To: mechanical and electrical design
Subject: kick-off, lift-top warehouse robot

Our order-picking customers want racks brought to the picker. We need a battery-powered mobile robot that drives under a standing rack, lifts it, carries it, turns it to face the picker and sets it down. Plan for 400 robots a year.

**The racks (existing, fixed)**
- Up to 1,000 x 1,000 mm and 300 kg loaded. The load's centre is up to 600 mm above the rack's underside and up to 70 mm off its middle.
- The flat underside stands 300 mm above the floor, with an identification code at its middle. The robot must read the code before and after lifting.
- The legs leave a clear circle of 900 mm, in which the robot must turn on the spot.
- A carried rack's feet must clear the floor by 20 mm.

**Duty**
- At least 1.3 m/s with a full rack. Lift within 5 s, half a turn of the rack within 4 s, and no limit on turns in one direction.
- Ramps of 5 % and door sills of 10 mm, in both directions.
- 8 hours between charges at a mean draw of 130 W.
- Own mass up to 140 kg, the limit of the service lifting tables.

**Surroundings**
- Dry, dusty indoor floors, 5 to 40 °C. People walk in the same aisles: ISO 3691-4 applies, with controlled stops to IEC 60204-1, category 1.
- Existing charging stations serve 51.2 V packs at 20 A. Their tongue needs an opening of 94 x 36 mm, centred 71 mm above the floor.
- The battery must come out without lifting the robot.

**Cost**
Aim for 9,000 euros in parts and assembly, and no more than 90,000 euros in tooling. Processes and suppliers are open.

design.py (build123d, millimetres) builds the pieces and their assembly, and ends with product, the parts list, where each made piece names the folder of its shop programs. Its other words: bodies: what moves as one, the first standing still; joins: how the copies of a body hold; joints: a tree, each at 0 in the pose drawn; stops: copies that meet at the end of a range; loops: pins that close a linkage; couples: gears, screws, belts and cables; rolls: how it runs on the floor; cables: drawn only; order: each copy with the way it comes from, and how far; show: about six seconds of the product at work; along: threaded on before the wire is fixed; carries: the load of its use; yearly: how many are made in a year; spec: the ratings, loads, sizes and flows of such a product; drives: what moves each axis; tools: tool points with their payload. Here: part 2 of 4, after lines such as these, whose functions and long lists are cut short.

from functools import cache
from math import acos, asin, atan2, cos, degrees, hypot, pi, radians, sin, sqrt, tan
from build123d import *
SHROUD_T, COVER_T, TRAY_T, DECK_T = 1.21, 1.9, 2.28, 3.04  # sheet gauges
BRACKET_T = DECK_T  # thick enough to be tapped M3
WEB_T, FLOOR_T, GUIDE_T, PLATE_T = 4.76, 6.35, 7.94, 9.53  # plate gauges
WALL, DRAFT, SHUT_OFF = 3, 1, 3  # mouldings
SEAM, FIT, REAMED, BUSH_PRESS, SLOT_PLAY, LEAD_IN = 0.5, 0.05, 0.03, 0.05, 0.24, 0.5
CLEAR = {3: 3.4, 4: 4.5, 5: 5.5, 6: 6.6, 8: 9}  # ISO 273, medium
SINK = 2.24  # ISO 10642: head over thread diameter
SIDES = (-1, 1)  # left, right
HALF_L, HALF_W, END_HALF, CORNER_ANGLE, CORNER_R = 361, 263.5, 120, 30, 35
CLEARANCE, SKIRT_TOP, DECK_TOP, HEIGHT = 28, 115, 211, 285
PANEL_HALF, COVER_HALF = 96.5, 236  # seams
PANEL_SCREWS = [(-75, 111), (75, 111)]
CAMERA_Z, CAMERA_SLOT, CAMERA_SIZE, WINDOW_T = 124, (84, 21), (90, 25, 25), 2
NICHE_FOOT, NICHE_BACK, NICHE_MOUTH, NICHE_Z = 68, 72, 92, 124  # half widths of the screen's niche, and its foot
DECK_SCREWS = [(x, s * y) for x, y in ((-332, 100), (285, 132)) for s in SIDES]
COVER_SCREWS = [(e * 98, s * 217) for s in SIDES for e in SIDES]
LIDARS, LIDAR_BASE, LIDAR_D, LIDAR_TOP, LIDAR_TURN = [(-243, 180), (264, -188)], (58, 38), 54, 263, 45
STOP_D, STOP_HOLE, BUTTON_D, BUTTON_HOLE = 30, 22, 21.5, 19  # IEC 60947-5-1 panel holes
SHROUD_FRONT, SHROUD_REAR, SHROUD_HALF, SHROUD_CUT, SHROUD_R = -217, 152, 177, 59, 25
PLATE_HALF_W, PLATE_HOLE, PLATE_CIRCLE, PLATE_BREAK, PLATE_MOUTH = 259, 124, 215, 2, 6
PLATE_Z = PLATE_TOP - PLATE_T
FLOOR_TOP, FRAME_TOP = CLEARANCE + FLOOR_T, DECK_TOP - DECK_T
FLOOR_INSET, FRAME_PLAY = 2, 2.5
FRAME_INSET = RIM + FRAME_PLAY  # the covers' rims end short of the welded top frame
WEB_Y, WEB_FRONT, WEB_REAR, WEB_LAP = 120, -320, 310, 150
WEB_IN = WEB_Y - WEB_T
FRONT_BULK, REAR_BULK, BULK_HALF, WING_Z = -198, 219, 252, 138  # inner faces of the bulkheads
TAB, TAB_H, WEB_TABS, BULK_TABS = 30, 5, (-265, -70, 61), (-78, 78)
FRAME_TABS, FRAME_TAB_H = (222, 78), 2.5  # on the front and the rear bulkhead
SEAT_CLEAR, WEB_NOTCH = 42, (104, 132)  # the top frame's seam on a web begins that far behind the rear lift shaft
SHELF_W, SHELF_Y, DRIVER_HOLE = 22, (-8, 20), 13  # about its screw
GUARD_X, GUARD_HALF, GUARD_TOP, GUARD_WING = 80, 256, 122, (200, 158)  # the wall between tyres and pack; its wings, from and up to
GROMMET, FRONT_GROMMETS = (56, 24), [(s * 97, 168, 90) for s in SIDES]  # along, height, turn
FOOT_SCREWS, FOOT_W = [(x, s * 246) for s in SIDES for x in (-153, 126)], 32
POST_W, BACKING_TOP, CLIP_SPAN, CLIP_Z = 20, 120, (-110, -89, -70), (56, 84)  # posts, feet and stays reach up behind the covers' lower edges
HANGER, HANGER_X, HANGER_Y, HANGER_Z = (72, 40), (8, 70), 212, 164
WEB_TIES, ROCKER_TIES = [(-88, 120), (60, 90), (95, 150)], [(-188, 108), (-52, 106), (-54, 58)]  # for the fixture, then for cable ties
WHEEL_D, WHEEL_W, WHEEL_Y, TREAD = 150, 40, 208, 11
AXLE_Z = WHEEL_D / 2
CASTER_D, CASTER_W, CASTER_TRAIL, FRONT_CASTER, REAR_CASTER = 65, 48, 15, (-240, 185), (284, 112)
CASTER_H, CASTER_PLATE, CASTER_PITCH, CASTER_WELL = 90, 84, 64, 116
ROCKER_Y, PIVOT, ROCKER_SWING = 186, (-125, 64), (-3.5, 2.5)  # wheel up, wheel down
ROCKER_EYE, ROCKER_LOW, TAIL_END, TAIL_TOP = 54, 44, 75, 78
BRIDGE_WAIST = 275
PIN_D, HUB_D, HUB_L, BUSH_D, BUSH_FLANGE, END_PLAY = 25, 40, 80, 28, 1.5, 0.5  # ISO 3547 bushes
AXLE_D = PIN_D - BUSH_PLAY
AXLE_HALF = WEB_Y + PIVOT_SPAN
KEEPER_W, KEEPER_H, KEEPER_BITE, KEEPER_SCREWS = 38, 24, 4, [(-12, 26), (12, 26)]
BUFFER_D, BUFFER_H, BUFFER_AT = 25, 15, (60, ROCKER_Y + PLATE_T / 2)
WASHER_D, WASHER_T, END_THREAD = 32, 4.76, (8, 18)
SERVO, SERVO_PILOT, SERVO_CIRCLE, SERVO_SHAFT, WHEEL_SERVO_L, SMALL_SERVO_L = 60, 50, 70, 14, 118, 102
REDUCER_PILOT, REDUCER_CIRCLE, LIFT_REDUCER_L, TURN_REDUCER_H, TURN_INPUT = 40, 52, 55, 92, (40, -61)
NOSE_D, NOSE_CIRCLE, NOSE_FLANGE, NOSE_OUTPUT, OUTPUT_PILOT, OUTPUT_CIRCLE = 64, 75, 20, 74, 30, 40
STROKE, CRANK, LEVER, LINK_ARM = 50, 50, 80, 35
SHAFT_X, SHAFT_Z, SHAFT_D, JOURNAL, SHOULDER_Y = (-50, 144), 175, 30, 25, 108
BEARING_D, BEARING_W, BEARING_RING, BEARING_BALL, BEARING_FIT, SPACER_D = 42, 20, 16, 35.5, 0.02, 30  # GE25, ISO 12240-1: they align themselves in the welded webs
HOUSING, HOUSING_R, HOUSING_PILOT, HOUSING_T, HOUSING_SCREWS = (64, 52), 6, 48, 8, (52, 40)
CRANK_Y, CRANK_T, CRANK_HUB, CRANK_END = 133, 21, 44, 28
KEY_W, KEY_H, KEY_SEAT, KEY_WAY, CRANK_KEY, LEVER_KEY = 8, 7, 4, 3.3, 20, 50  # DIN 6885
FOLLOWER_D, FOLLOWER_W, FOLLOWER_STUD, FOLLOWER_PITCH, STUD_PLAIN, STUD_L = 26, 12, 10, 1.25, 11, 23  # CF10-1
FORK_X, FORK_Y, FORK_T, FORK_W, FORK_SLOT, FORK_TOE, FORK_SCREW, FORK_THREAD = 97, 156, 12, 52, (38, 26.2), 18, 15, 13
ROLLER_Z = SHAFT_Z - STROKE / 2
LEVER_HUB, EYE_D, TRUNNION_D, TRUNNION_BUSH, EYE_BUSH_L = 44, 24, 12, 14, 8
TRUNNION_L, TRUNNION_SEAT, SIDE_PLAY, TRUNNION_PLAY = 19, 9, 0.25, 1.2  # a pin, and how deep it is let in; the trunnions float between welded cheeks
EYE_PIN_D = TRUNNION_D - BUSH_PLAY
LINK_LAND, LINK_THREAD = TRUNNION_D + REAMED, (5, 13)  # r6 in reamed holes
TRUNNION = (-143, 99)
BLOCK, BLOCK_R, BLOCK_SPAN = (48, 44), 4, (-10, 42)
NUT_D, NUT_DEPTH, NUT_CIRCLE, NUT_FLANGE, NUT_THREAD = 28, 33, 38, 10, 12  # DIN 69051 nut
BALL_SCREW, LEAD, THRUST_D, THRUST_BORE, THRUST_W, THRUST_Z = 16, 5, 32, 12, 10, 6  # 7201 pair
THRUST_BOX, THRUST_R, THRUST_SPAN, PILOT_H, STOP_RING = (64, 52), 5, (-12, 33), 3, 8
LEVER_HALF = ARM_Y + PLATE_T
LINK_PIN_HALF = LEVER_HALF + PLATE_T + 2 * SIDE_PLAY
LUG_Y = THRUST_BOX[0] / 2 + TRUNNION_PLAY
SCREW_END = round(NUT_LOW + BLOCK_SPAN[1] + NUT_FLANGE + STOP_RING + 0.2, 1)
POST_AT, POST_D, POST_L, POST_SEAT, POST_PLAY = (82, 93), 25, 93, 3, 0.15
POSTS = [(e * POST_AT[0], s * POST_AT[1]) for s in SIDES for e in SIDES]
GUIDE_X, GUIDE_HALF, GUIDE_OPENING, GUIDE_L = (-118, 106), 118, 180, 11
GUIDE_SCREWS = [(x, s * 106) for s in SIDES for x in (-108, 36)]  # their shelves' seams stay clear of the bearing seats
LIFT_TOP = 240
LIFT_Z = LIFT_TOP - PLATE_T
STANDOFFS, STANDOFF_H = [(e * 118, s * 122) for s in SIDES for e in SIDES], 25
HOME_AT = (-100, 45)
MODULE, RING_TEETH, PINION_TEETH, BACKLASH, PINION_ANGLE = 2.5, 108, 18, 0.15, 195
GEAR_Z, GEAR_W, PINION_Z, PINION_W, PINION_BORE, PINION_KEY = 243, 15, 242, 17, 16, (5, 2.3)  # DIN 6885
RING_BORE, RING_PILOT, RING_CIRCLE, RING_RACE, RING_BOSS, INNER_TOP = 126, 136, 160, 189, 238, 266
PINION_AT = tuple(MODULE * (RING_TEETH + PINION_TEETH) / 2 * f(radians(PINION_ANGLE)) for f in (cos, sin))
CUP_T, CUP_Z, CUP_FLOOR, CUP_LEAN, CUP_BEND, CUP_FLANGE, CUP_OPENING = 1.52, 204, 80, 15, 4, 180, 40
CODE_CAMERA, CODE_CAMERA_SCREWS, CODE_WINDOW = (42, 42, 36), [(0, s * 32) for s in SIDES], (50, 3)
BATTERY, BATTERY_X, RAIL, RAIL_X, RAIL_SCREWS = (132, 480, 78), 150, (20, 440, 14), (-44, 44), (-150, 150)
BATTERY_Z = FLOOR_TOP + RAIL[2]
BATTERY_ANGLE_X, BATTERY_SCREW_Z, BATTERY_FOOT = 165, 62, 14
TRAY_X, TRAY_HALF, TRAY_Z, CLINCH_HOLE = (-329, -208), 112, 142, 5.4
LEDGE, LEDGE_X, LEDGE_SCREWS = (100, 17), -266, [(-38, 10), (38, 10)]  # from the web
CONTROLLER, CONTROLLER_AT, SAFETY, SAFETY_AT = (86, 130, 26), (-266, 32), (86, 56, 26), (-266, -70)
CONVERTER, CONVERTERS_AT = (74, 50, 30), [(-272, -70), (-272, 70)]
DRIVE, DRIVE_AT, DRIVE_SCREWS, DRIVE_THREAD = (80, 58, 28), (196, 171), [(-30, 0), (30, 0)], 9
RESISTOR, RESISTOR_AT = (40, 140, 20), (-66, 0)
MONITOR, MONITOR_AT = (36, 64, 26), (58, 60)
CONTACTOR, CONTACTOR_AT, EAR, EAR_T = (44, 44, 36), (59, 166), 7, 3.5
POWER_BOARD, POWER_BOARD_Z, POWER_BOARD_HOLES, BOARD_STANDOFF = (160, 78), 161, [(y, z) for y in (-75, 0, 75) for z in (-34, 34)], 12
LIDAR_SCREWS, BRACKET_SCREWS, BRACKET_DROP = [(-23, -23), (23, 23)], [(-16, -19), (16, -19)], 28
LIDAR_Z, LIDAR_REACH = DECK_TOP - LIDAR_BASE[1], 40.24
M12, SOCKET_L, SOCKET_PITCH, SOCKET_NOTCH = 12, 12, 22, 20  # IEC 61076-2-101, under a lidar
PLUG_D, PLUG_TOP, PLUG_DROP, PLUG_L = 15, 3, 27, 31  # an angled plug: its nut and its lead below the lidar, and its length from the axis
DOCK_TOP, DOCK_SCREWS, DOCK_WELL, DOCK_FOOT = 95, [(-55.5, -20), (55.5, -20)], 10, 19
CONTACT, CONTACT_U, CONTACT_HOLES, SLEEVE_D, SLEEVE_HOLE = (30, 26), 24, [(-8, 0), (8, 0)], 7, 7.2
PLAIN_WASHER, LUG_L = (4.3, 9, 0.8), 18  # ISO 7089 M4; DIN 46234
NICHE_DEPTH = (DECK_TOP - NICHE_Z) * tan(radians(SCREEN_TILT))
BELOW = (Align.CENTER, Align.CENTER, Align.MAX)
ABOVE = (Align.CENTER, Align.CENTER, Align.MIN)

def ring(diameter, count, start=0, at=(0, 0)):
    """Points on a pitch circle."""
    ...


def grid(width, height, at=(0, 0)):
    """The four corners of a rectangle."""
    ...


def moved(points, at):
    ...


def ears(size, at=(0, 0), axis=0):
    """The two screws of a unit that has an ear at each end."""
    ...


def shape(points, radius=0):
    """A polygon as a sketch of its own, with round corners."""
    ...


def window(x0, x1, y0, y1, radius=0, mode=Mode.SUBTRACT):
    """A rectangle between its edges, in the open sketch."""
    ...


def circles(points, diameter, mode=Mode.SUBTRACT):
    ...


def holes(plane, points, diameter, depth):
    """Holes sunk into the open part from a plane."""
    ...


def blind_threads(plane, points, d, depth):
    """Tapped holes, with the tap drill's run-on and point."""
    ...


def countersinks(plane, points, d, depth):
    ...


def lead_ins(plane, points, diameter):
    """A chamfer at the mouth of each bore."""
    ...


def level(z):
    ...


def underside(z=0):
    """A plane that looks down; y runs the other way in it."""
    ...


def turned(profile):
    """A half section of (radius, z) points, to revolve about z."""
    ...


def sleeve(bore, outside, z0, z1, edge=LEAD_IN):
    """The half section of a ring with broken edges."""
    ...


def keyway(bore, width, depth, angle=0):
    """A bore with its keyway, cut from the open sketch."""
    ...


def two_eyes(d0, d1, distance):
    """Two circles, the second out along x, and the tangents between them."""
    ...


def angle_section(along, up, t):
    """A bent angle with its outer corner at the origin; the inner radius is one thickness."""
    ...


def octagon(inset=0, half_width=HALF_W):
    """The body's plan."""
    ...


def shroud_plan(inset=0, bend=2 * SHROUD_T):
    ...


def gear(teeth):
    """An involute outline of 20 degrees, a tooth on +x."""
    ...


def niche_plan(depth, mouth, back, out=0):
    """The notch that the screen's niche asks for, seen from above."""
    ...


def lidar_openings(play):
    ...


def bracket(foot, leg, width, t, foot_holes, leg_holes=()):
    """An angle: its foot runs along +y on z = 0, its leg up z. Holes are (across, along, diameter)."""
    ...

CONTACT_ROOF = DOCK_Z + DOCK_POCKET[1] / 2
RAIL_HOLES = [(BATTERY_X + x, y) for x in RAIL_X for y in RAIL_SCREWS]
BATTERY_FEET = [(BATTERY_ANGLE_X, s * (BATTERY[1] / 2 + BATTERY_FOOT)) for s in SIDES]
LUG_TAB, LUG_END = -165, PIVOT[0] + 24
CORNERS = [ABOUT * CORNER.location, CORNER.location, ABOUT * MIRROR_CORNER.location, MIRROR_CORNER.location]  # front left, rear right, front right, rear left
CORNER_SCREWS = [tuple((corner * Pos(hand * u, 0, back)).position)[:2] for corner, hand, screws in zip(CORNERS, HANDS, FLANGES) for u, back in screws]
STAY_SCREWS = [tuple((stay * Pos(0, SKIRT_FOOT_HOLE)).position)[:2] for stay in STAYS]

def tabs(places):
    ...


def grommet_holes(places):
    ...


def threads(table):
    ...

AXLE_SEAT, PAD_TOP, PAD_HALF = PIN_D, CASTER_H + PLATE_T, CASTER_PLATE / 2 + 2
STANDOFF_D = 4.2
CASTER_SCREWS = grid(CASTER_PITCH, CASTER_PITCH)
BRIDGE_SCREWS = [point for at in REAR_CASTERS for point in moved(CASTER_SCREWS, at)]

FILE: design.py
def make_caster_bridge():
    """Carries both rear casters, rigidly, so that they hold the body against rolling. It lies under the webs' tails and against the rear bulkhead."""
    x, y = REAR_CASTER
    with BuildPart() as p:
        with BuildSketch() as s:
            window(REAR_BULK + WEB_T, x + PAD_HALF, -y - PAD_HALF, y + PAD_HALF, mode=Mode.ADD)
            window(BRIDGE_WAIST, HALF_L, PAD_HALF - y, y - PAD_HALF)  # dock socket
            fillet(s.vertices().filter_by_position(Axis.X, BRIDGE_WAIST - 1, HALF_L), 12)
            circles(BRIDGE_SCREWS, 8)
        extrude(amount=PLATE_T)
    return p.part


def make_buffer_bracket():
    """In the corner of web and battery guard; a rocker's upper buffer hangs from it."""
    x, y = BUFFER_AT
    with BuildPart() as p:
        with BuildSketch() as s:
            window(x - BUFFER_D / 2 - 1, GUARD_X, WEB_Y, y + BUFFER_D / 2, mode=Mode.ADD)
            fillet(s.vertices().group_by(Axis.Y)[-1].sort_by(Axis.X)[0], 8)
            circles([BUFFER_AT], 6)
        extrude(amount=FLOOR_T)
    return p.part


def make_trunnion_lug():
    """Holds a trunnion of the lift's actuator, and the inner end of a rocker axle."""
    x, z = TRUNNION
    with BuildPart() as p:
        with BuildSketch():
            add(shape([(FRONT_BULK, FLOOR_TOP), (LUG_END, FLOOR_TOP), (LUG_END, PIVOT[1] + 16), (x + 8, z + 18), (FRONT_BULK, z + 18)]))
            tabs([LUG_TAB])
            circles([TRUNNION], TRUNNION_BUSH)
            circles([PIVOT], AXLE_SEAT)
        extrude(amount=PLATE_T)
    return p.part


def make_panel_post():
    with BuildPart() as p:
        with BuildSketch():
            window(-POST_W / 2, POST_W / 2, FLOOR_TOP, BACKING_TOP, mode=Mode.ADD)
            circles([(0, PANEL_SCREWS[0][1])], 4)
        extrude(amount=PLATE_T)
    return p.part


def make_cable_hanger():
    """Holds a loom in a grommet, clear of wheels and cranks; its edge on +y is welded."""
    with BuildPart() as p:
        with BuildSketch() as s:
            Rectangle(*HANGER)
            fillet(s.vertices().group_by(Axis.Y)[0], HANGER[1] / 2 - 2)
            grommet_holes([(0, 0, 0)])
        extrude(amount=WEB_T)
    return p.part


def make_guide_shelf():
    """Lies on a web's top edge, and carries the guide plate."""
    with BuildPart() as p:
        with BuildSketch():
            window(-SHELF_W / 2, SHELF_W / 2, *SHELF_Y, 2, Mode.ADD)
            circles([(0, 0)], 6)
        extrude(amount=FLOOR_T)
    return p.part


def make_tray_ledge():
    """Its edge on y = 0 is welded to a web."""
    with BuildPart() as p:
        with BuildSketch():
            window(-LEDGE[0] / 2, LEDGE[0] / 2, 0, LEDGE[1], mode=Mode.ADD)
            circles(LEDGE_SCREWS, 4)
        extrude(amount=WEB_T)
    return p.part


def make_top_frame():
    with BuildPart() as p:
        with BuildSketch():
            add(octagon(FRAME_INSET))
            add(shroud_plan(SHROUD_T, SHROUD_T), mode=Mode.SUBTRACT)
            add(niche_plan(NICHE_DEPTH + FRAME_INSET, PANEL_HALF + FRAME_PLAY, NICHE_BACK + 5 + FRAME_PLAY, FRAME_INSET), mode=Mode.SUBTRACT)
            lidar_openings(2)
            window(LIDARS[1][0], HALF_L, LIDARS[1][1] - 30, LIDARS[1][1] + 12)  # the rear one's runs out at the edge
            window(-325, FRONT_BULK, -TRAY_HALF, TRAY_HALF, 6)  # over the controller
            window(0, SHROUD_REAR + 14, -LEVER_HALF - 8, LEVER_HALF + 8, 6)  # over the rear lever
            window(240, 298, -100, 100, 12)  # over the power board
            for s in SIDES:
                window(0, SHAFT_X[1] + SEAT_CLEAR, s * WEB_NOTCH[0], s * WEB_NOTCH[1], 6)  # keeps the seam away from a bearing seat
                with Locations((FRONT_BULK - WEB_T / 2, s * FRAME_TABS[0]), (REAR_BULK + WEB_T / 2, s * FRAME_TABS[1])):
                    Rectangle(WEB_T + SLOT_PLAY, TAB + SLOT_PLAY, mode=Mode.SUBTRACT)
            circles(RAIL_HOLES[2:], DRIVER_HOLE)  # ways for a driver; those near the edge are open
            outward = [90 if y > 0 else -90 for _, y in FOOT_SCREWS + BATTERY_FEET] + [degrees(atan2(out.Y, out.X)) for out in (Plane(corner).z_dir for corner in CORNERS)]
            for at, turn in zip(FOOT_SCREWS + BATTERY_FEET + STAY_SCREWS, outward):
                with Locations(Location(at, turn)), Locations((DRIVER_HOLE, 0)):
                    SlotOverall(3 * DRIVER_HOLE, DRIVER_HOLE, mode=Mode.SUBTRACT)
            circles(COVER_SCREWS, CLEAR[3])
            circles(DECK_SCREWS, 3)
        extrude(amount=DECK_T)
        countersinks(level(DECK_T), CORNER_SCREWS, 3, DECK_T)
    return p.part


# ---- Running gear

UPPER_GAP, LOWER_GAP = [round((BUFFER_AT[0] + BUFFER_D / 2 - PIVOT[0]) * tan(radians(abs(swing))), 1) for swing in ROCKER_SWING]  # at a buffer's far edge
TAIL_LOW, UPPER_BUFFER_Z = FLOOR_TOP + BUFFER_H + LOWER_GAP, TAIL_TOP + UPPER_GAP + BUFFER_H
NOSE_SCREWS = ring(NOSE_CIRCLE, 6, 0, (0, AXLE_Z))


def make_rocker_plate():
    """Links a wheel drive to a front caster; its tail swings between two buffers"""
    nose, heel = FRONT_CASTER[0] - CASTER_PLATE / 2 + 6, FRONT_CASTER[0] + CASTER_PLATE / 2 + 2 + SLOT_PLAY
    tail = [(40, TAIL_LOW), (TAIL_END, TAIL_LOW), (TAIL_END, TAIL_TOP), (40, TAIL_TOP)]
    with BuildPart() as p:
        with BuildSketch():
            add(shape([(nose, PAD_TOP), (heel, PAD_TOP), (heel, 80), (PIVOT[0] - 12, ROCKER_LOW), (-26, ROCKER_LOW), *tail, (0, 120), (heel, 124), (nose, 112)]))
            circles([PIVOT], ROCKER_EYE, Mode.ADD)
            circles([(0, AXLE_Z)], NOSE_CIRCLE + 17, Mode.ADD)
            circles([(-80, 84)], 32)
            circles([PIVOT], HUB_D + 0.3)
            circles([(0, AXLE_Z)], NOSE_D + FIT)
            circles(NOSE_SCREWS, CLEAR[5])
            circles(ROCKER_TIES, CLEAR[8])
        extrude(amount=PLATE_T)
        lead_ins(level(PLATE_T), [(0, AXLE_Z)], NOSE_D + FIT)
    return p.part


def make_pivot_hub():
    with BuildPart() as p:
        revolve(sleeve(BUSH_D, HUB_D, 0, HUB_L), Axis.Z)
    return p.part


def make_caster_pad():
    with BuildPart() as p:
        with BuildSketch():
            RectangleRounded(2 * PAD_HALF, 2 * PAD_HALF, 12)
            circles(CASTER_SCREWS, 8)
        extrude(amount=PLATE_T)
    return p.part


KEEPER_SLOT, AXLE_IN = WEB_T + SLOT_PLAY, LUG_Y + SEAM


def make_rocker_axle():
    """One for each rocker, in a trunnion lug and a web. The keeper's slot faces the rear, where the axle is least stressed"""
    with BuildPart() as p:
        revolve(sleeve(0, AXLE_D, AXLE_IN, AXLE_HALF, 1), Axis.Z)
        with Locations((0, PIN_D / 2 - KEEPER_BITE, WEB_IN)):
            Box(2 * PIN_D, PIN_D, KEEPER_SLOT, align=(Align.CENTER, Align.MIN, Align.MAX), mode=Mode.SUBTRACT)
        blind_threads(level(AXLE_HALF), [(0, 0)], *END_THREAD)
    return p.part


def make_keeper():
    low = PIN_D / 2 - KEEPER_BITE + 0.2
    with BuildPart() as p:
        with BuildSketch():
            window(-KEEPER_W / 2, KEEPER_W / 2, low, low + KEEPER_H, 2, Mode.ADD)
            circles(KEEPER_SCREWS, 4)
        extrude(amount=WEB_T)
    return p.part


def make_end_washer():
    with BuildPart() as p:
        with BuildSketch():
            Circle(WASHER_D / 2)
            circles([(0, 0)], CLEAR[8])
        extrude(amount=WASHER_T)
    return p.part


RIM_D, RIM_BORE, RIM_FILLET = WHEEL_D - 2 * TREAD, WHEEL_D - 2 * TREAD - 12, 2
WEB_AT = ROCKER_Y - NOSE_FLANGE + NOSE_OUTPUT - WHEEL_Y
WHEEL_PROFILE = [(OUTPUT_PILOT / 2 + FIT / 2, WEB_AT + LEAD_IN), (OUTPUT_PILOT / 2 + FIT / 2 + LEAD_IN, WEB_AT), (RIM_BORE / 2, WEB_AT), (RIM_BORE / 2, 0), (RIM_D / 2, 0),
                 (RIM_D / 2, WHEEL_W), (OUTPUT_PILOT / 2 + FIT / 2, WHEEL_W)]


def make_wheel_hub():
    """Dished, so that the reducer's bearings lie under the tread"""
    with BuildPart() as p:
        revolve(turned(WHEEL_PROFILE), Axis.Z)
        corner = p.edges().filter_by(GeomType.CIRCLE).filter_by(lambda e: abs(e.radius - RIM_BORE / 2) < 0.01).sort_by(Axis.Z)[-1]
        fillet(corner, RIM_FILLET)
        holes(level(WHEEL_W), ring(OUTPUT_CIRCLE, 6), CLEAR[5], WHEEL_W)
    return p.part


def make_tyre():
    with BuildPart() as p:
        with BuildSketch():
            Circle(WHEEL_D / 2)
            Circle(RIM_D / 2, mode=Mode.SUBTRACT)
        extrude(amount=WHEEL_W)
        fillet(p.edges().filter_by(GeomType.CIRCLE).group_by(SortBy.RADIUS)[-1], 3)
    return p.part


# ---- Lift

SHAFT_HALF, SPACER_L = CRANK_Y + CRANK_T - SEAM, CRANK_Y - SHOULDER_Y - BEARING_W
CRANK_KEY_Z = SHAFT_HALF - CRANK_KEY / 2


def make_lift_shaft():
    """The keyseats lie on +x, the way the cranks point."""
    half = [(0, SHAFT_HALF), (JOURNAL / 2 - 1, SHAFT_HALF), (JOURNAL / 2, SHAFT_HALF - 1), (JOURNAL / 2, SHOULDER_Y), (SHAFT_D / 2 - LEAD_IN, SHOULDER_Y), (SHAFT_D / 2, SHOULDER_Y - LEAD_IN)]
    with BuildPart() as p:
        revolve(turned([*half, *[(r, -z) for r, z in reversed(half)]]), Axis.Z)
        with BuildSketch(Plane.YZ.offset(SHAFT_D / 2 - KEY_SEAT)):
            SlotOverall(LEVER_KEY, KEY_W, 90)
        with BuildSketch(Plane.YZ.offset(JOURNAL / 2 - KEY_SEAT)), Locations((0, SHAFT_HALF), (0, -SHAFT_HALF)):
            SlotOverall(2 * CRANK_KEY, KEY_W, 90)
        extrude(amount=KEY_H, mode=Mode.SUBTRACT)
        blind_threads(level(SHAFT_HALF), [(0, 0)], *END_THREAD)
        blind_threads(underside(-SHAFT_HALF), [(0, 0)], *END_THREAD)
    return p.part


BEARING_Y, HOUSING_LIP = SHOULDER_Y + BEARING_W / 2, 36
HOUSING_IN, HOUSING_SEAT = BEARING_Y - BEARING_RING / 2 - WEB_Y - 1, BEARING_Y + BEARING_RING / 2 - WEB_Y + END_PLAY


def make_bearing_housing():
    """z = 0 bears on the web's outer face. The outer ring slides, so that the welded webs needn't be an exact distance apart."""
    with BuildPart() as p:
        with BuildSketch():
            RectangleRounded(*HOUSING, HOUSING_R)
            circles(grid(*HOUSING_SCREWS), CLEAR[4])
        extrude(amount=HOUSING_T)
        Cylinder(HOUSING_PILOT / 2, -HOUSING_IN, align=BELOW)
        holes(level(HOUSING_SEAT), [(0, 0)], BEARING_D + BEARING_FIT, HOUSING_SEAT - HOUSING_IN)
        holes(level(HOUSING_T), [(0, 0)], HOUSING_LIP, HOUSING_T)
        chamfer(p.edges().group_by(Axis.Z)[0], LEAD_IN)
    return p.part


def make_crank_spacer():
    with BuildPart() as p:
        revolve(sleeve(JOURNAL + 0.2, SPACER_D, 0, SPACER_L, 0.3), Axis.Z)
    return p.part


def make_crank():
    with BuildPart() as p:
        with BuildSketch():
            add(two_eyes(CRANK_HUB, CRANK_END, CRANK))
            keyway(JOURNAL + REAMED, KEY_W + REAMED, KEY_WAY)
            circles([(CRANK, 0)], FOLLOWER_STUD)
        extrude(amount=CRANK_T)
        holes(level(CRANK_T), [(CRANK, 0)], FOLLOWER_STUD + REAMED, STUD_PLAIN)
        lead_ins(level(CRANK_T), [(0, 0)], JOURNAL + REAMED)
    return p.part


def make_lever_hub():
    """Its keyway lies on +x, its set screw on -y."""
    with BuildPart() as p:
        revolve(sleeve(SHAFT_D + FIT, LEVER_HUB, -LEVER_HALF, LEVER_HALF), Axis.Z)
        with BuildSketch():
            Rectangle(SHAFT_D / 2 + KEY_WAY, KEY_W + REAMED, align=(Align.MIN, Align.CENTER))
        extrude(amount=LEVER_HALF, both=True, mode=Mode.SUBTRACT)
        holes(Plane.XZ.offset(LEVER_HUB / 2), [(0, 0)], 6, LEVER_HUB / 2)
    return p.part


ARM_EYE = LEVER_HUB + 16


def make_drive_arm():
    with BuildPart() as p:
        with BuildSketch():
            add(two_eyes(ARM_EYE, EYE_D + 2, LEVER))
            circles([(0, 0)], LEVER_HUB + 0.3)
            circles([(LINK_ARM, 0)], TRUNNION_D)
            circles([(LEVER, 0)], TRUNNION_BUSH)
        extrude(amount=PLATE_T)
    return p.part


def make_idler_arm():
    with BuildPart() as p:
        with BuildSketch():
            add(two_eyes(ARM_EYE, EYE_D, LINK_ARM))
            circles([(0, 0)], LEVER_HUB + 0.3)
            circles([(LINK_ARM, 0)], TRUNNION_D)
        extrude(amount=PLATE_T)
    return p.part


LINK_EYES = [(0, 0), (SHAFT_X[1] - SHAFT_X[0], 0)]


def make_tie_link():
    with BuildPart() as p:
        with BuildSketch():
            with Locations((LINK_EYES[1][0] / 2, 0)):
                SlotCenterToCenter(LINK_EYES[1][0], EYE_D)
            circles(LINK_EYES, TRUNNION_BUSH)
        extrude(amount=PLATE_T)
    return p.part


def make_link_pin():
    """Its middle is pressed through both arms of a lever; a tie link runs on each end."""
    with BuildPart() as p:
        revolve(sleeve(0, EYE_PIN_D, -LINK_PIN_HALF, LINK_PIN_HALF, 1), Axis.Z)
        Cylinder(LINK_LAND / 2, 2 * LEVER_HALF)
        blind_threads(level(LINK_PIN_HALF), [(0, 0)], *LINK_THREAD)
        blind_threads(underside(-LINK_PIN_HALF), [(0, 0)], *LINK_THREAD)
    return p.part


def make_trunnion_pin():
    """Its seat takes the load; the screw through it only keeps it there."""
    with BuildPart() as p:
        revolve(sleeve(0, EYE_PIN_D, 0, TRUNNION_L), Axis.Z)
        holes(level(TRUNNION_L), [(0, 0)], CLEAR[4], TRUNNION_L)
    return p.part


def trunnion_seats(width):
    """A bored seat in each side of the open part, with a thread in its floor."""
    for s in SIDES:
        side = Plane((s * width / 2, 0, 0), z_dir=(s, 0, 0))
        holes(side, [(0, 0)], TRUNNION_D, TRUNNION_SEAT)
        holes(side, [(0, 0)], 4, width / 2)
        lead_ins(side, [(0, 0)], TRUNNION_D)


REDUCER_SCREWS, NUT_SCREWS = ring(REDUCER_CIRCLE, 4, 45), ring(NUT_CIRCLE, 4, 45)
THRUST_LIP, COUNTERBORE = 24, (9.5, 7)
THRUST_REGISTER, THRUST_SEAT = PILOT_H + 0.2, THRUST_Z + 2 * THRUST_W - THRUST_SPAN[0]  # depths
THRUST_SPACER = (THRUST_SPAN[0] + PILOT_H + 0.3, THRUST_Z)


def make_thrust_housing():
    """The ball screw runs along +z; the trunnions lie on x."""
    back, front = THRUST_SPAN
    with BuildPart() as p:
        with BuildSketch(level(back)):
            RectangleRounded(*THRUST_BOX, THRUST_R)
            circles([(0, 0)], THRUST_LIP)
            circles(REDUCER_SCREWS, CLEAR[5])
        extrude(amount=front - back)
        holes(underside(back), [(0, 0)], REDUCER_PILOT + FIT, THRUST_REGISTER)
        holes(underside(back), [(0, 0)], THRUST_D, THRUST_SEAT)
        lead_ins(underside(back), [(0, 0)], REDUCER_PILOT + FIT)
        lead_ins(underside(back + THRUST_REGISTER), [(0, 0)], THRUST_D)
        holes(level(front), REDUCER_SCREWS, *COUNTERBORE)
        trunnion_seats(THRUST_BOX[0])
    return p.part


def make_thrust_spacer():
    with BuildPart() as p:
        revolve(sleeve(THRUST_LIP, THRUST_D - 0.2, *THRUST_SPACER, 0.3), Axis.Z)
    return p.part


def make_nut_block():
    back, front = BLOCK_SPAN
    with BuildPart() as p:
        with BuildSketch(level(back)):
            RectangleRounded(*BLOCK, BLOCK_R)
            circles([(0, 0)], BALL_SCREW + 2)
        extrude(amount=front - back)
        holes(level(front), [(0, 0)], NUT_D + FIT, NUT_DEPTH)
        lead_ins(level(front), [(0, 0)], NUT_D + FIT)
        blind_threads(level(front), NUT_SCREWS, 5, NUT_THREAD)
        trunnion_seats(BLOCK[0])
    return p.part


FORK_DROP = LIFT_Z - ROLLER_Z


def make_fork():
    """Its top face lies on y = 0; a cam follower runs in the slot."""
    with BuildPart() as p:
        with BuildSketch() as s:
            window(-FORK_W / 2, FORK_W / 2, -FORK_DROP - FORK_TOE, 0, mode=Mode.ADD)
            fillet(s.vertices().group_by(Axis.Y)[0], FORK_TOE)
            with Locations((0, -FORK_DROP)):
                SlotOverall(*FORK_SLOT, mode=Mode.SUBTRACT)
        extrude(amount=FORK_T / 2, both=True)
        blind_threads(Plane.ZX, [(0, e * FORK_SCREW) for e in SIDES], 6, FORK_THREAD)
    return p.part


def make_guide_post():
    with BuildPart() as p:
        revolve(sleeve(0, POST_D, -POST_L, 0, 1), Axis.Z)
        blind_threads(Plane.XY, [(0, 0)], *END_THREAD)
    return p.part


def make_guide_plate():
    """One plate holds all four bushes, in seats bored in one set-up, so that they match the posts' seats in the lift frame."""
    with BuildPart() as p:
        with BuildSketch():
            window(*GUIDE_X, -GUIDE_HALF, GUIDE_HALF, 8, Mode.ADD)
            Circle(GUIDE_OPENING / 2, mode=Mode.SUBTRACT)
            with Locations((GUIDE_X[0], HOME_AT[1])):  # home sensor
                SlotOverall(2 * (HOME_AT[0] - GUIDE_X[0]) + 20, 20, mode=Mode.SUBTRACT)
            circles(POSTS, BUSH_D)
            circles(GUIDE_SCREWS, CLEAR[6])
        extrude(amount=GUIDE_T)
        lead_ins(level(GUIDE_T), POSTS, BUSH_D)
    return p.part


FORKS = [(e * FORK_X, s * (FORK_Y + FORK_T / 2)) for s in SIDES for e in SIDES]
FORK_SCREWS = [(x + e * FORK_SCREW, y) for x, y in FORKS for e in SIDES]
RING_SCREWS, PINION_SCREWS = ring(RING_CIRCLE, 8, 22.5), moved(REDUCER_SCREWS, PINION_AT)


def make_lift_frame():
    edge = FORK_Y + FORK_T + 2
    half = [(112, 70), (136, 110), (136, edge), (62, edge), (40, 122), (-40, 122), (-62, edge), (-136, edge), (-136, 110), (-192, 72)]
    with BuildPart() as p:
        with BuildSketch():
            add(shape([*half, *[(x, -y) for x, y in reversed(half)]], 10))
            Circle((RING_PILOT + 2 * FIT) / 2, mode=Mode.SUBTRACT)
            circles([PINION_AT], REDUCER_PILOT + FIT)
            circles(RING_SCREWS, CLEAR[8])
            circles(FORK_SCREWS, CLEAR[6])
            threads({4: STANDOFFS, 8: [HOME_AT]})
        extrude(amount=PLATE_T)
        lead_ins(level(PLATE_T), [(0, 0)], RING_PILOT + 2 * FIT)
        holes(underside(), POSTS, POST_D + REAMED, POST_SEAT)
        lead_ins(underside(), POSTS, POST_D + REAMED)
        countersinks(level(PLATE_T), POSTS, 8, PLATE_T)
        countersinks(level(PLATE_T), PINION_SCREWS, 5, PLATE_T)
    return p.part


def make_pinion():
    with BuildPart() as p:
        with BuildSketch():
            add(gear(PINION_TEETH))
            keyway(PINION_BORE + REAMED, PINION_KEY[0] + REAMED, PINION_KEY[1])
        extrude(amount=PINION_W)
    return p.part


# ---- Brackets for supply and controls

def make_battery_rail():
    with BuildPart() as p:
        Box(*RAIL, align=ABOVE)
        countersinks(level(RAIL[2]), [(0, y) for y in RAIL_SCREWS], 5, RAIL[2])
    return p.part


def make_battery_angle():
    """The right one is only a stop, so that the pack comes out from the left side alone."""
    return bracket(BATTERY_FOOT + 6.5, BATTERY_SCREW_Z - FLOOR_TOP + 10, 30, BRACKET_T, [(0, BATTERY_FOOT, CLEAR[5])], [(0, BATTERY_SCREW_Z - FLOOR_TOP, CLEAR[5])])


LIDAR_FEET = [(s * LIDAR_SCREWS[1][0] * sqrt(2), LIDAR_REACH) for s in SIDES]


def make_lidar_bracket():
    """The shelf lies on z = 0 and the leg, hung downward in the robot, runs up z; the screws' play levels the scan."""
    with BuildPart() as p:
        extrude(Plane.YZ * angle_section(LIDAR_REACH + 18, BRACKET_DROP, BRACKET_T), 39, both=True)
        with BuildSketch():
            for s in SIDES:
                add(shape([(s * 40, LIDAR_REACH + 2), (s * 40, LIDAR_REACH + 19), (s * 23, LIDAR_REACH + 19)]))
            with Locations((0, LIDAR_REACH + SOCKET_PITCH / 2)):  # the lidar's sockets
                SlotCenterToCenter(2 * SOCKET_PITCH, SOCKET_NOTCH, 90)
        extrude(amount=BRACKET_T, mode=Mode.SUBTRACT)
        holes(level(BRACKET_T), LIDAR_FEET, 3, BRACKET_T)
        holes(Plane.XZ, [(x, -z) for x, z in BRACKET_SCREWS], CLEAR[5], BRACKET_T)
    return p.part


TRAY_TOP = TRAY_Z + TRAY_T
TRAY_SCREWS = [(LEDGE_X + x, s * (WEB_IN - y)) for s in SIDES for x, y in LEDGE_SCREWS]
UNIT_SCREWS = ears(CONTROLLER, CONTROLLER_AT) + ears(SAFETY, SAFETY_AT)
CAMERA_SCREWS = [(s * 22.5, CAMERA_Z) for s in SIDES]


def make_tray():
    """Lies on two ledges, 3 clear of each web; its wide screw holes take up the weldment's scatter."""
    front, rear = TRAY_X
    with BuildPart() as p:
        with BuildSketch(level(TRAY_Z)):
            window(front + 8, rear, -TRAY_HALF, TRAY_HALF, 4, Mode.ADD)
            circles(TRAY_SCREWS, CLEAR[5])
        extrude(amount=TRAY_T)
        with BuildSketch(Plane((front, 0, TRAY_TOP), (1, 0, 0), (0, -1, 0))):
            add(angle_section(10, CAMERA_Z - 10 - TRAY_TOP, TRAY_T))
        extrude(amount=40, both=True)
        holes(level(TRAY_TOP), UNIT_SCREWS, CLINCH_HOLE, TRAY_T)
        holes(Plane.YZ.offset(front + TRAY_T), CAMERA_SCREWS, CLEAR[3], TRAY_T)
    return p.part


# ---- Standard parts

def hex_socket(z, across, depth):
    with Locations((0, 0, z)):
        add(Solid.extrude(Face(Wire.make_polygon(ring(across / cos(pi / 6), 6))), (0, 0, -depth)), mode=Mode.SUBTRACT)


def shank(d, length):
    return [(0, -length), (0.39 * d, -length), (d / 2, 0.11 * d - length)]

@cache
def make_cap_screw(d, length):
    """ISO 4762"""
    head, key = {3: (5.5, 2.5), 4: (7, 3), 5: (8.5, 4), 6: (10, 5), 8: (13, 6)}[d]
    with BuildPart() as p:
        revolve(turned([*shank(d, length), (d / 2, 0), (head / 2, 0), (head / 2, 0.9 * d), (head / 2 - 0.09 * d, d), (0, d)]), Axis.Z)
        hex_socket(d, key, 0.55 * d)
    return p.part


@cache
def make_button_screw(d, length):
    """ISO 7380"""
    head, high = 1.9 * d, 0.55 * d
    with BuildPart() as p:
        with BuildSketch(Plane.XZ):
            with BuildLine():
                Polyline((0.4 * d, high), (0, high), *shank(d, length), (d / 2, 0), (head / 2, 0), (head / 2, 0.15 * high))
                RadiusArc((head / 2, 0.15 * high), (0.4 * d, high), -1.1 * d)
            make_face()
        revolve(axis=Axis.Z)
        hex_socket(high, {3: 2, 4: 2.5, 5: 3, 6: 4}[d], 0.33 * d)
    return p.part


@cache
def make_sunk_screw(d, length):
    """ISO 10642"""
    with BuildPart() as p:
        revolve(turned([*shank(d, length), (d / 2, (1 - SINK) * d / 2), (SINK * d / 2, 0), (0, 0)]), Axis.Z)
        hex_socket(0, {3: 2, 4: 2.5, 5: 3, 8: 5}[d], 0.4 * d)
    return p.part


def make_tapping_screw():
    with BuildPart() as p:
        revolve(turned([(0, -9.5), (0.3, -9.5), (1.45, -7.2), (1.45, 0), (2.75, 0), (2.75, 1.4), (1.8, 2.4), (0, 2.4)]), Axis.Z)
        with Locations((0, 0, 2.4)), PolarLocations(0, 2, 0, 180):
            Box(3, 0.6, 1.3, align=BELOW, mode=Mode.SUBTRACT)
    return p.part


def make_set_screw():
    """ISO 4026"""
    with BuildPart() as p:
        revolve(turned([*shank(6, 8), (3, 0), (0, 0)]), Axis.Z)
        hex_socket(0, 3, 3)
    return p.part


def tube(bore, outside, z0, z1):
    with BuildPart() as p:
        with BuildSketch(level(z0)):
            Circle(outside / 2)
            Circle(bore / 2, mode=Mode.SUBTRACT)
        extrude(amount=z1 - z0)
    return p.part


def flanged_bush(bore, length):
    """ISO 3547; its flange stands on z = 0."""
    r, outer = bore / 2, (BUSH_D + BUSH_PRESS) / 2
    with BuildPart() as p:
        revolve(turned([(r, BUSH_FLANGE - length), (outer, BUSH_FLANGE - length), (outer, 0), (17.5, 0), (17.5, BUSH_FLANGE), (r, BUSH_FLANGE)]), Axis.Z)
    return p.part


def make_pivot_bush():
    return flanged_bush(PIN_D + FIT, 21.5)


def make_guide_bush():
    """Short, so that a post may lean in it."""
    return flanged_bush(POST_D + POST_PLAY, GUIDE_L)


def make_eye_bush():
    return tube(TRUNNION_D + FIT, TRUNNION_BUSH + BUSH_PRESS, (PLATE_T - EYE_BUSH_L) / 2, (PLATE_T + EYE_BUSH_L) / 2)


def make_bearing_inner():
    """The ball's centre lies on z = 0."""
    with BuildPart() as p:
        Sphere(BEARING_BALL / 2)
        Box(BEARING_D, BEARING_D, BEARING_W, mode=Mode.INTERSECT)
        Cylinder(JOURNAL / 2, BEARING_W, mode=Mode.SUBTRACT)
    return p.part


def make_bearing_outer():
    with BuildPart() as p:
        Cylinder(BEARING_D / 2, BEARING_RING)
        Sphere(BEARING_BALL / 2 + 0.1, mode=Mode.SUBTRACT)
    return p.part


def make_thrust_inner():
    return tube(THRUST_BORE, 18.4, 0, 2 * THRUST_W)


def make_thrust_outer():
    with BuildPart() as p:
        add(tube(18.6, THRUST_D, 0, 2 * THRUST_W))
        for plane in (level(2 * THRUST_W), underside()):
            holes(plane, [(0, 0)], 26, 0.3)
    return p.part


def ring_nut(thread, across, thickness):
    with BuildPart() as p:
        with BuildSketch():
            RegularPolygon(across / 2, 6, major_radius=False)
            Circle(thread / 2, mode=Mode.SUBTRACT)
        extrude(amount=thickness)
    return p.part


def make_clinch_nut():
    with BuildPart() as p:
        revolve(turned([(2, -0.9), (CLINCH_HOLE / 2, -0.9), (CLINCH_HOLE / 2, 0), (3.95, 0), (3.95, 2), (2, 2)]), Axis.Z)
    return p.part


LOCK_NUT_T = 10.8


def make_lock_nut():
    """ISO 8673"""
    return ring_nut(THRUST_BORE, 18, LOCK_NUT_T)


def make_button_nut():
    return ring_nut(BUTTON_HOLE, 22, 3)


def make_stop_nut():
    return ring_nut(STOP_HOLE, 26, 4)


def key(length, round_ends):
    """DIN 6885, 8 x 7, lying along z with its underside on x = 0."""
    with BuildPart() as p:
        with BuildSketch(Plane.YZ):
            SlotOverall(length, KEY_W, 90)
            if round_ends == 1:
                window(-KEY_W / 2, KEY_W / 2, 0, length / 2, mode=Mode.ADD)
        extrude(amount=KEY_H)
    return p.part


def make_crank_key():
    return key(CRANK_KEY, 1)


def make_lever_key():
    return key(LEVER_KEY, 2)


def make_buffer():
    with BuildPart() as p:
        Cylinder(BUFFER_D / 2, BUFFER_H, align=ABOVE)
        Cylinder(3, 6, align=BELOW)
    return p.part


def make_stop_ring():
    return tube(BALL_SCREW + SEAM, 29, 0, STOP_RING)


def make_wide_washer():
    return tube(5.5, 20, 0, 2)


def make_plain_washer():
    bore, outside, t = PLAIN_WASHER
    return tube(bore, outside, 0, t)


def make_contact_sleeve():
    """Takes the terminal's clamping force and its current through the socket's roof."""
    return tube(PLAIN_WASHER[0], SLEEVE_D, 0, DOCK_TOP - CONTACT_ROOF)


def make_ring_lug(barrel=6):
    """Its barrel lies along +x."""
    with BuildPart() as p:
        add(make_plain_washer())
        with Locations((PLAIN_WASHER[1] / 2 + 2, 0)):
            Box(7, barrel - 1, PLAIN_WASHER[2], align=ABOVE)
        with BuildSketch(Plane.YZ.offset(LUG_L)), Locations((0, barrel / 2 + 0.1)):
            Circle(barrel / 2)
        extrude(amount=-10)
    return p.part


def make_pilot_lug():
    return make_ring_lug(4)


def make_board_standoff():
    return tube(3, STANDOFF_D, 0, BOARD_STANDOFF)


def make_lid_standoff():
    with BuildPart() as p:
        with BuildSketch():
            RegularPolygon(4, 6, major_radius=False)
        extrude(amount=STANDOFF_H)
        Cylinder(2, 8, align=BELOW)
        holes(level(STANDOFF_H), [(0, 0)], 4, 10)
    return p.part


def make_grommet():
    """For a wall of 4.76, which stands on z = 0."""
    with BuildPart() as p:
        for z, grow, high in ((-1.5, 3, 1.5), (0, 0, WEB_T), (WEB_T, 3, 1.5)):
            with BuildSketch(level(z)):
                SlotOverall(GROMMET[0] + grow, GROMMET[1] + grow)
                SlotOverall(GROMMET[0] - 3, GROMMET[1] - 3, mode=Mode.SUBTRACT)
            extrude(amount=high)
    return p.part


# ---- Bought drive parts. A servo's flange lies on z = 0 with its shaft on +z, and so does a reducer's input face

SERVO_SCREWS = ring(SERVO_CIRCLE, 4, 45)
SERVO_SOCKET, POWER_SOCKET, ENCODER_SOCKET, SAFE_SOCKET = 38, 24, 11, 33  # their tops; from the flange; from the back
ROTOR_D, ROTOR_L, ROTOR_FACE, ROTOR_END = 30, 40, 16, 90
HUB_FLANGE, HUB_END = (28, 8), 33  # the shoulder that holds a reducer's input hub, and the hub's end


def socket(at, size):
    """A keyed socket on a unit, in the open part."""
    with Locations(at):
        Box(*size)


def servo(length):
    with BuildPart() as p:
        with BuildSketch():
            RectangleRounded(SERVO, SERVO, 4)
            circles(SERVO_SCREWS, CLEAR[5])
        extrude(amount=-8)
        with BuildSketch(level(-8)):
            Rectangle(SERVO, SERVO)
            with Locations(*grid(SERVO, SERVO)):
                RectangleRounded(22, 22, 5.5, mode=Mode.SUBTRACT)
        extrude(amount=28 - length)
        with Locations((0, 0, 20 - length)):  # encoder cap
            Cylinder(SERVO / 2 - 2, 20, align=BELOW)
        Cylinder(SERVO_PILOT / 2, PILOT_H, align=ABOVE)
        holes(level(PILOT_H), [(0, 0)], SERVO_SHAFT + 0.1, ROTOR_END + PILOT_H + 0.1)
        holes(level(0.1 - ROTOR_FACE), [(0, 0)], ROTOR_D + 0.6, ROTOR_L + 0.2)
        socket((0, SERVO_SOCKET - 5, -POWER_SOCKET), (20, 10, 16))
        socket((0, SERVO_SOCKET - 6.5, ENCODER_SOCKET - length), (20, 13, 14))
    return p.part


def make_wheel_servo():
    with BuildPart() as p:
        add(servo(WHEEL_SERVO_L))
        socket((0, SERVO_SOCKET - 5, SAFE_SOCKET - WHEEL_SERVO_L), (20, 10, 14))  # the safety encoder's
    return p.part


def make_small_servo():
    return servo(SMALL_SERVO_L)


def parallel_key(shaft, z0, z1):
    """A 5 x 5 key in a shaft, in the open part."""
    with Locations((shaft / 2 - 0.5, 0, (z0 + z1) / 2)):
        Box(5, 5, z1 - z0)


def make_rotor():
    with BuildPart() as p:
        revolve(sleeve(0, SERVO_SHAFT, -ROTOR_END, 30), Axis.Z)
        revolve(sleeve(0, ROTOR_D, -ROTOR_FACE - ROTOR_L, -ROTOR_FACE), Axis.Z)
        parallel_key(SERVO_SHAFT, 8, 28)
    return p.part


def make_sun_shaft():
    """A reducer's keyed input hub."""
    with BuildPart() as p:
        revolve(sleeve(0, 24, 4, HUB_END), Axis.Z)
        revolve(sleeve(0, HUB_FLANGE[0], 16, 16 + HUB_FLANGE[1]), Axis.Z)
        with BuildSketch(level(4)):
            Circle(SERVO_SHAFT / 2)
            Rectangle(SERVO_SHAFT / 2 + 2.3, 5, align=(Align.MIN, Align.CENTER))
        extrude(amount=27, mode=Mode.SUBTRACT)
    return p.part


def input_face(plane):
    """The servo's recess and tapped holes, and the room of the input hub, in the open part."""
    holes(plane, [(0, 0)], SERVO_PILOT + FIT, PILOT_H + 0.5)
    holes(plane, [(0, 0)], 24.1, HUB_END + 0.1)
    holes(plane.offset(-15.9), [(0, 0)], HUB_FLANGE[0] + 0.1, HUB_FLANGE[1] + 0.2)
    holes(plane, SERVO_SCREWS, 5, 12)


OUTPUT_D = 52


def make_wheel_reducer():
    with BuildPart() as p:
        with BuildSketch():
            RectangleRounded(SERVO, SERVO, 4)
        extrude(amount=NOSE_FLANGE - 8)
        revolve(turned([(0, NOSE_FLANGE - 8), (43, NOSE_FLANGE - 8), (43, NOSE_FLANGE), (NOSE_D / 2, NOSE_FLANGE), (NOSE_D / 2, NOSE_OUTPUT - 5), (NOSE_D / 2 - 1, NOSE_OUTPUT - 4), (0, NOSE_OUTPUT - 4)]), Axis.Z)
        input_face(underside())
        holes(level(NOSE_OUTPUT), [(0, 0)], OUTPUT_D + 0.1, NOSE_OUTPUT - HUB_END - 0.1)
        holes(level(NOSE_FLANGE), ring(NOSE_CIRCLE, 6), 5, 8)
    return p.part


def make_wheel_carrier():
    with BuildPart() as p:
        revolve(sleeve(0, OUTPUT_D, HUB_END + 0.2, NOSE_OUTPUT), Axis.Z)
        revolve(sleeve(0, OUTPUT_PILOT, NOSE_OUTPUT - 1, NOSE_OUTPUT + 5), Axis.Z)
        holes(level(NOSE_OUTPUT), ring(OUTPUT_CIRCLE, 6), 5, 11)
    return p.part


DRIVE_END, DRIVE_FLAT, SPANNER_FLATS = 10, 4, 13  # the ball screw's driven end and its flat; across the far end


def make_lift_reducer():
    with BuildPart() as p:
        with BuildSketch():
            RectangleRounded(SERVO, SERVO, 4)
        extrude(amount=18)
        Cylinder(SERVO / 2, LIFT_REDUCER_L, align=ABOVE)
        Cylinder(REDUCER_PILOT / 2, LIFT_REDUCER_L + PILOT_H, align=ABOVE)
        input_face(underside())
        holes(level(LIFT_REDUCER_L + PILOT_H), [(0, 0)], 24.1, LIFT_REDUCER_L)
        holes(level(HUB_END + 15.1), [(0, 0)], 40.1, 15)
        holes(level(LIFT_REDUCER_L), REDUCER_SCREWS, 5, 11)
    return p.part


def make_lift_carrier():
    with BuildPart() as p:
        revolve(sleeve(0, 24, HUB_END + 0.2, LIFT_REDUCER_L + PILOT_H), Axis.Z)
        revolve(sleeve(0, 40, HUB_END + 0.2, HUB_END + 15), Axis.Z)
        with BuildSketch(level(LIFT_REDUCER_L + PILOT_H)):
            Circle(DRIVE_END / 2)
            window(DRIVE_FLAT, DRIVE_END, -DRIVE_END, DRIVE_END)
        extrude(amount=-21, mode=Mode.SUBTRACT)
    return p.part


TURN_FACE = Plane((0, *TURN_INPUT), (1, 0, 0), (0, 1, 0))


def make_turn_reducer():
    """Its mounting face lies on z = 0, round the output."""
    with BuildPart() as p:
        with BuildSketch():
            RectangleRounded(SERVO + 2, SERVO, 4)
        extrude(amount=-TURN_REDUCER_H)
        with BuildSketch(TURN_FACE):
            RectangleRounded(SERVO, SERVO, 4)
        extrude(amount=-20)
        Cylinder(REDUCER_PILOT / 2, PILOT_H, align=ABOVE)
        input_face(TURN_FACE)
        holes(level(PILOT_H), [(0, 0)], 13.1, 80)
        holes(level(PILOT_H), [(0, 0)], 20.1, 43)
        holes(Plane.XY, REDUCER_SCREWS, 5, 11)
    return p.part


PINION_SEAT = PINION_Z - LIFT_Z


def make_turn_output():
    top = PINION_SEAT + PINION_W - SEAM
    with BuildPart() as p:
        revolve(turned([(0, -76.9), (6.5, -76.9), (6.5, -39.9), (10, -39.9), (10, PINION_SEAT), (PINION_BORE / 2, PINION_SEAT), (PINION_BORE / 2, top - LEAD_IN), (PINION_BORE / 2 - LEAD_IN, top), (0, top)]), Axis.Z)
        parallel_key(PINION_BORE, PINION_SEAT + 0.5, top - 0.5)
        holes(level(top), [(0, 0)], 5, 13)
    return p.part


def make_ball_screw():
    """Rolled, its thread undrawn; z as in the thrust housing."""
    neck, shoulder = THRUST_SPAN[0] + PILOT_H + 3, THRUST_Z + 2 * THRUST_W
    with BuildPart() as p:
        revolve(turned([(0, neck - 23), (DRIVE_END / 2, neck - 23), (DRIVE_END / 2, neck), (THRUST_BORE / 2, neck), (THRUST_BORE / 2, shoulder), (BALL_SCREW / 2, shoulder), (BALL_SCREW / 2, SCREW_END), (0, SCREW_END)]), Axis.Z)
        with Locations((DRIVE_FLAT, 0, neck - 1)):
            Box(5, DRIVE_END, 25, align=(Align.MIN, Align.CENTER, Align.MAX), mode=Mode.SUBTRACT)
        with Locations(*[(s * (SPANNER_FLATS + BALL_SCREW) / 2, 0, SCREW_END) for s in SIDES]):  # to hold it while its nut is tightened
            Box(BALL_SCREW, BALL_SCREW, 8, align=BELOW, mode=Mode.SUBTRACT)
        holes(level(SCREW_END), [(0, 0)], *END_THREAD)
    return p.part


def make_ball_nut():
    """Its flange stands on z = 0."""
    with BuildPart() as p:
        with BuildSketch():
            Circle(24)
            Rectangle(40, 48, mode=Mode.INTERSECT)
            circles(NUT_SCREWS, CLEAR[5])
        extrude(amount=NUT_FLANGE)
        Cylinder(NUT_D / 2, 32, align=BELOW)
        holes(level(NUT_FLANGE), [(0, 0)], BALL_SCREW + 0.1, 42)
    return p.part


def make_cam_follower():
    side = 0.6
    with BuildPart() as p:
        revolve(turned([*shank(FOLLOWER_STUD, STUD_L), (FOLLOWER_STUD / 2, 0), (8, 0), (8, side), (FOLLOWER_D / 2, side), (FOLLOWER_D / 2, side + FOLLOWER_W), (8, side + FOLLOWER_W), (8, 2 * side + FOLLOWER_W), (0, 2 * side + FOLLOWER_W)]), Axis.Z)
        hex_socket(2 * side + FOLLOWER_W, 5, 4)
    return p.part


def make_ring_inner():
    """The slewing ring's fixed race, at its height in the robot."""
    with BuildPart() as p:
        revolve(turned([(RING_BORE / 2, LIFT_TOP - 3), (RING_PILOT / 2 - LEAD_IN, LIFT_TOP - 3), (RING_PILOT / 2, LIFT_TOP - 3 + LEAD_IN), (RING_PILOT / 2, LIFT_TOP), (RING_RACE / 2, LIFT_TOP), (RING_RACE / 2, INNER_TOP), (RING_BORE / 2, INNER_TOP)]), Axis.Z)
        holes(underside(LIFT_TOP), RING_SCREWS, 8, 19)
        holes(level(INNER_TOP), ring(RING_CIRCLE, 4), 4, 10)
    return p.part


def make_ring_outer():
    with BuildPart() as p:
        extrude(level(GEAR_Z) * gear(RING_TEETH), GEAR_W)
        with Locations((0, 0, PLATE_Z)):
            Cylinder(RING_BOSS / 2, PLATE_Z - GEAR_Z, align=BELOW)
        holes(level(PLATE_Z), [(0, 0)], RING_RACE + 0.1, PLATE_Z - GEAR_Z)
        holes(level(PLATE_Z), ring(PLATE_CIRCLE, 8), 8, 19)
        holes(underside(GEAR_Z), [(HOME_AT[0], -HOME_AT[1])], 10, 4)  # the home sensor's mark
    return p.part


CASTER_AXLE = CASTER_D / 2 - CASTER_H


def make_caster_plate():
    with BuildPart() as p:
        with BuildSketch():
            RectangleRounded(CASTER_PLATE, CASTER_PLATE, 10)
            circles(CASTER_SCREWS, CLEAR[8])
        extrude(amount=-6)
        Cylinder(33, 14, align=BELOW)
        holes(underside(-14), [(0, 0)], 30.1, 10)
    return p.part


def make_caster_fork():
    """It trails toward +x."""
    with BuildPart() as p:
        revolve(turned([(0, -4.1), (15, -4.1), (15, -14.1), (33, -14.1), (33, -19), (30, -22), (0, -22)]), Axis.Z)
        with BuildSketch(Plane.XZ):
            add(shape([(-24, -21), (28, -21), (CASTER_TRAIL + 13, CASTER_AXLE - 13), (CASTER_TRAIL - 13, CASTER_AXLE - 13)], 5))
            circles([(CASTER_TRAIL, CASTER_AXLE)], 12.1)
        extrude(amount=6.8, both=True)
    return p.part


def make_caster_wheels():
    r, w = CASTER_D / 2, CASTER_W / 2
    half = [(0, w - 2), (r - 12, w - 2), (r - 10, w), (r - 2, w), (r, w - 2), (r, 9), (r - 2, 7), (6, 7)]
    with BuildPart() as p:
        revolve(turned([*half, *[(a, -z) for a, z in reversed(half)]]), Axis.Z)
    return p.part


# ---- Bought supply, controls and sensors

BATTERY_PLUG, SCREEN_PLUG = (48, -BATTERY[1] / 2 - 7, 52), (0, -10, -WALL - 11)
LIDAR_SOCKETS, CODE_CAMERA_PLUG = ring(SOCKET_PITCH, 2, -LIDAR_TURN), (0, -CODE_CAMERA[1] / 2, -18)  # supply with field outputs, and Ethernet
BATTERY_END, BATTERY_SCREW = Plane.XZ.offset(BATTERY[1] / 2), [(BATTERY_ANGLE_X - BATTERY_X, BATTERY_SCREW_Z - BATTERY_Z)]
STOP_L, BUTTON_L, JACK_L, PORT_L, SPEAKER_L, HOME_L = 30, 24, 20, 28, 11, 30


def make_battery():
    """Eighty 26700 cells of 4.2 Ah, 16 in series, stand in five staggered rows, 120 x 442 x 71. Protection board, plug and grip are at the -y end; the other is tapered to lead it in"""
    with BuildPart() as p:
        with BuildSketch(Plane.XZ), Locations((0, BATTERY[2] / 2)):
            RectangleRounded(BATTERY[0], BATTERY[2], 4)
        extrude(amount=BATTERY[1] / 2, both=True)
        chamfer(p.edges().group_by(Axis.Y)[-1], 3)
        with BuildSketch(BATTERY_END), Locations((-18, 48)):
            SlotOverall(80, 24)
        extrude(amount=-20, mode=Mode.SUBTRACT)
        socket(BATTERY_PLUG, (26, 16, 30))
        holes(BATTERY_END, BATTERY_SCREW, 5, 10)
    return p.part


def unit(size, sockets, axis=0):
    """A boxed unit on z = 0, with an ear at each end and a row of sockets on top"""
    with BuildPart() as p:
        with BuildSketch():
            RectangleRounded(size[0], size[1], 3)
        extrude(amount=size[2])
        with BuildSketch():
            SlotCenterToCenter(size[axis] + 2 * EAR, 12, 90 * axis)
            circles(ears(size, axis=axis), CLEAR[4])
        extrude(amount=EAR_T)
        for x, y in sockets:
            socket((x, y, size[2]), (11, 11, 6))
    return p.part


DRIVE_SOCKETS, CHOPPER_SOCKET = [(x, y) for y in (-16, 16) for x in (-28, 0, 28)], (-14, 0)
CONTROLLER_SOCKETS = [(x, y) for x in range(-30, 31, 20) for y in (-44, 0, 44)]
SAFETY_SOCKETS = [(x, y) for x in range(-35, 36, 14) for y in (-18, 0, 18)]
MONITOR_SOCKETS = [(x, y) for x in (-8, 8) for y in range(-21, 22, 14)]
CONTACTOR_SOCKETS = [(9, -5), (-3, -13), (0, 14), (-14, 2)]  # two mains, coil, mirror contact
CONVERTER_SOCKETS, RESISTOR_SOCKETS = [(-20, 0), (20, 0)], [(10, -60), (10, 60)]  # the resistor's terminals, and its thermal switch


def make_servo_drive():
    """Its cooling base lies on z = 0"""
    with BuildPart() as p:
        with BuildSketch():
            RectangleRounded(*DRIVE[:2], 3)
        extrude(amount=DRIVE[2])
        holes(underside(), DRIVE_SCREWS, 4, DRIVE_THREAD)
        for x, y in DRIVE_SOCKETS:
            socket((x, y, DRIVE[2]), (18, 14, 6))
        socket((*CHOPPER_SOCKET, DRIVE[2]), (18, 10, 6))
    return p.part


def make_braking_resistor():
    return unit(RESISTOR, RESISTOR_SOCKETS, 1)


def make_controller():
    return unit(CONTROLLER, CONTROLLER_SOCKETS)


def make_safety_module():
    return unit(SAFETY, SAFETY_SOCKETS)


def make_speed_monitor():
    return unit(MONITOR, MONITOR_SOCKETS, 1)


def make_converter():
    return unit(CONVERTER, CONVERTER_SOCKETS)


def make_contactor():
    return unit(CONTACTOR, CONTACTOR_SOCKETS, 1)


def make_lidar():
    side, high = LIDAR_BASE
    with BuildPart() as p:
        with BuildSketch():
            RectangleRounded(side, side, 6)
            circles(LIDAR_SCREWS, CLEAR[3])
        extrude(amount=high)
        with Locations(*LIDAR_SOCKETS):
            Cylinder(M12 / 2, SOCKET_L, align=BELOW)
        with Locations((0, 0, high)):
            Cone(LIDAR_D / 2 - 0.5, LIDAR_D / 2 - 1.5, LIDAR_TOP - DECK_TOP, align=ABOVE)
        fillet(p.edges().sort_by(Axis.Z)[-1], 4)
        holes(level(high), LIDAR_SCREWS, 6, 3)
    return p.part


def make_lidar_plug():
    """Angled, its lead along +x; z = 0 is the lidar's underside"""
    with BuildPart() as p:
        revolve(sleeve(0, PLUG_D, -PLUG_DROP - PLUG_D / 2, -PLUG_TOP, 1), Axis.Z)
        with BuildSketch(Plane.YZ), Locations((0, -PLUG_DROP)):
            Circle(PLUG_D / 2 - 1.5)
        extrude(amount=PLUG_L, taper=3)
        holes(Plane.XY, [(0, 0)], M12, SOCKET_L + 1)
    return p.part


def make_depth_camera():
    """Its back lies on z = 0"""
    with BuildPart() as p:
        with BuildSketch():
            SlotOverall(*CAMERA_SIZE[:2])
        extrude(amount=CAMERA_SIZE[2])
        holes(underside(), [(x, 0) for x, _ in CAMERA_SCREWS], 3, 6)
        holes(level(CAMERA_SIZE[2]), [(-29, 0), (-10, 0), (21, 0), (32, 0)], 8, 1)
    return p.part


def make_code_camera():
    """Its face lies on z = 0; lens and ring light stand in the cup's opening"""
    with BuildPart() as p:
        with BuildSketch():
            RectangleRounded(*CODE_CAMERA[:2], 4)
        extrude(amount=-CODE_CAMERA[2])
        with BuildSketch():
            SlotCenterToCenter(2 * CODE_CAMERA_SCREWS[1][1], 10, 90)
        extrude(amount=-6)
        with BuildSketch():
            Circle(CUP_OPENING / 2 - 1)
            Circle(11, mode=Mode.SUBTRACT)
            Circle(8)
        extrude(amount=1)
        holes(Plane.XY, CODE_CAMERA_SCREWS, 3, 6)
        socket(CODE_CAMERA_PLUG, (12, 8, 12))
    return p.part
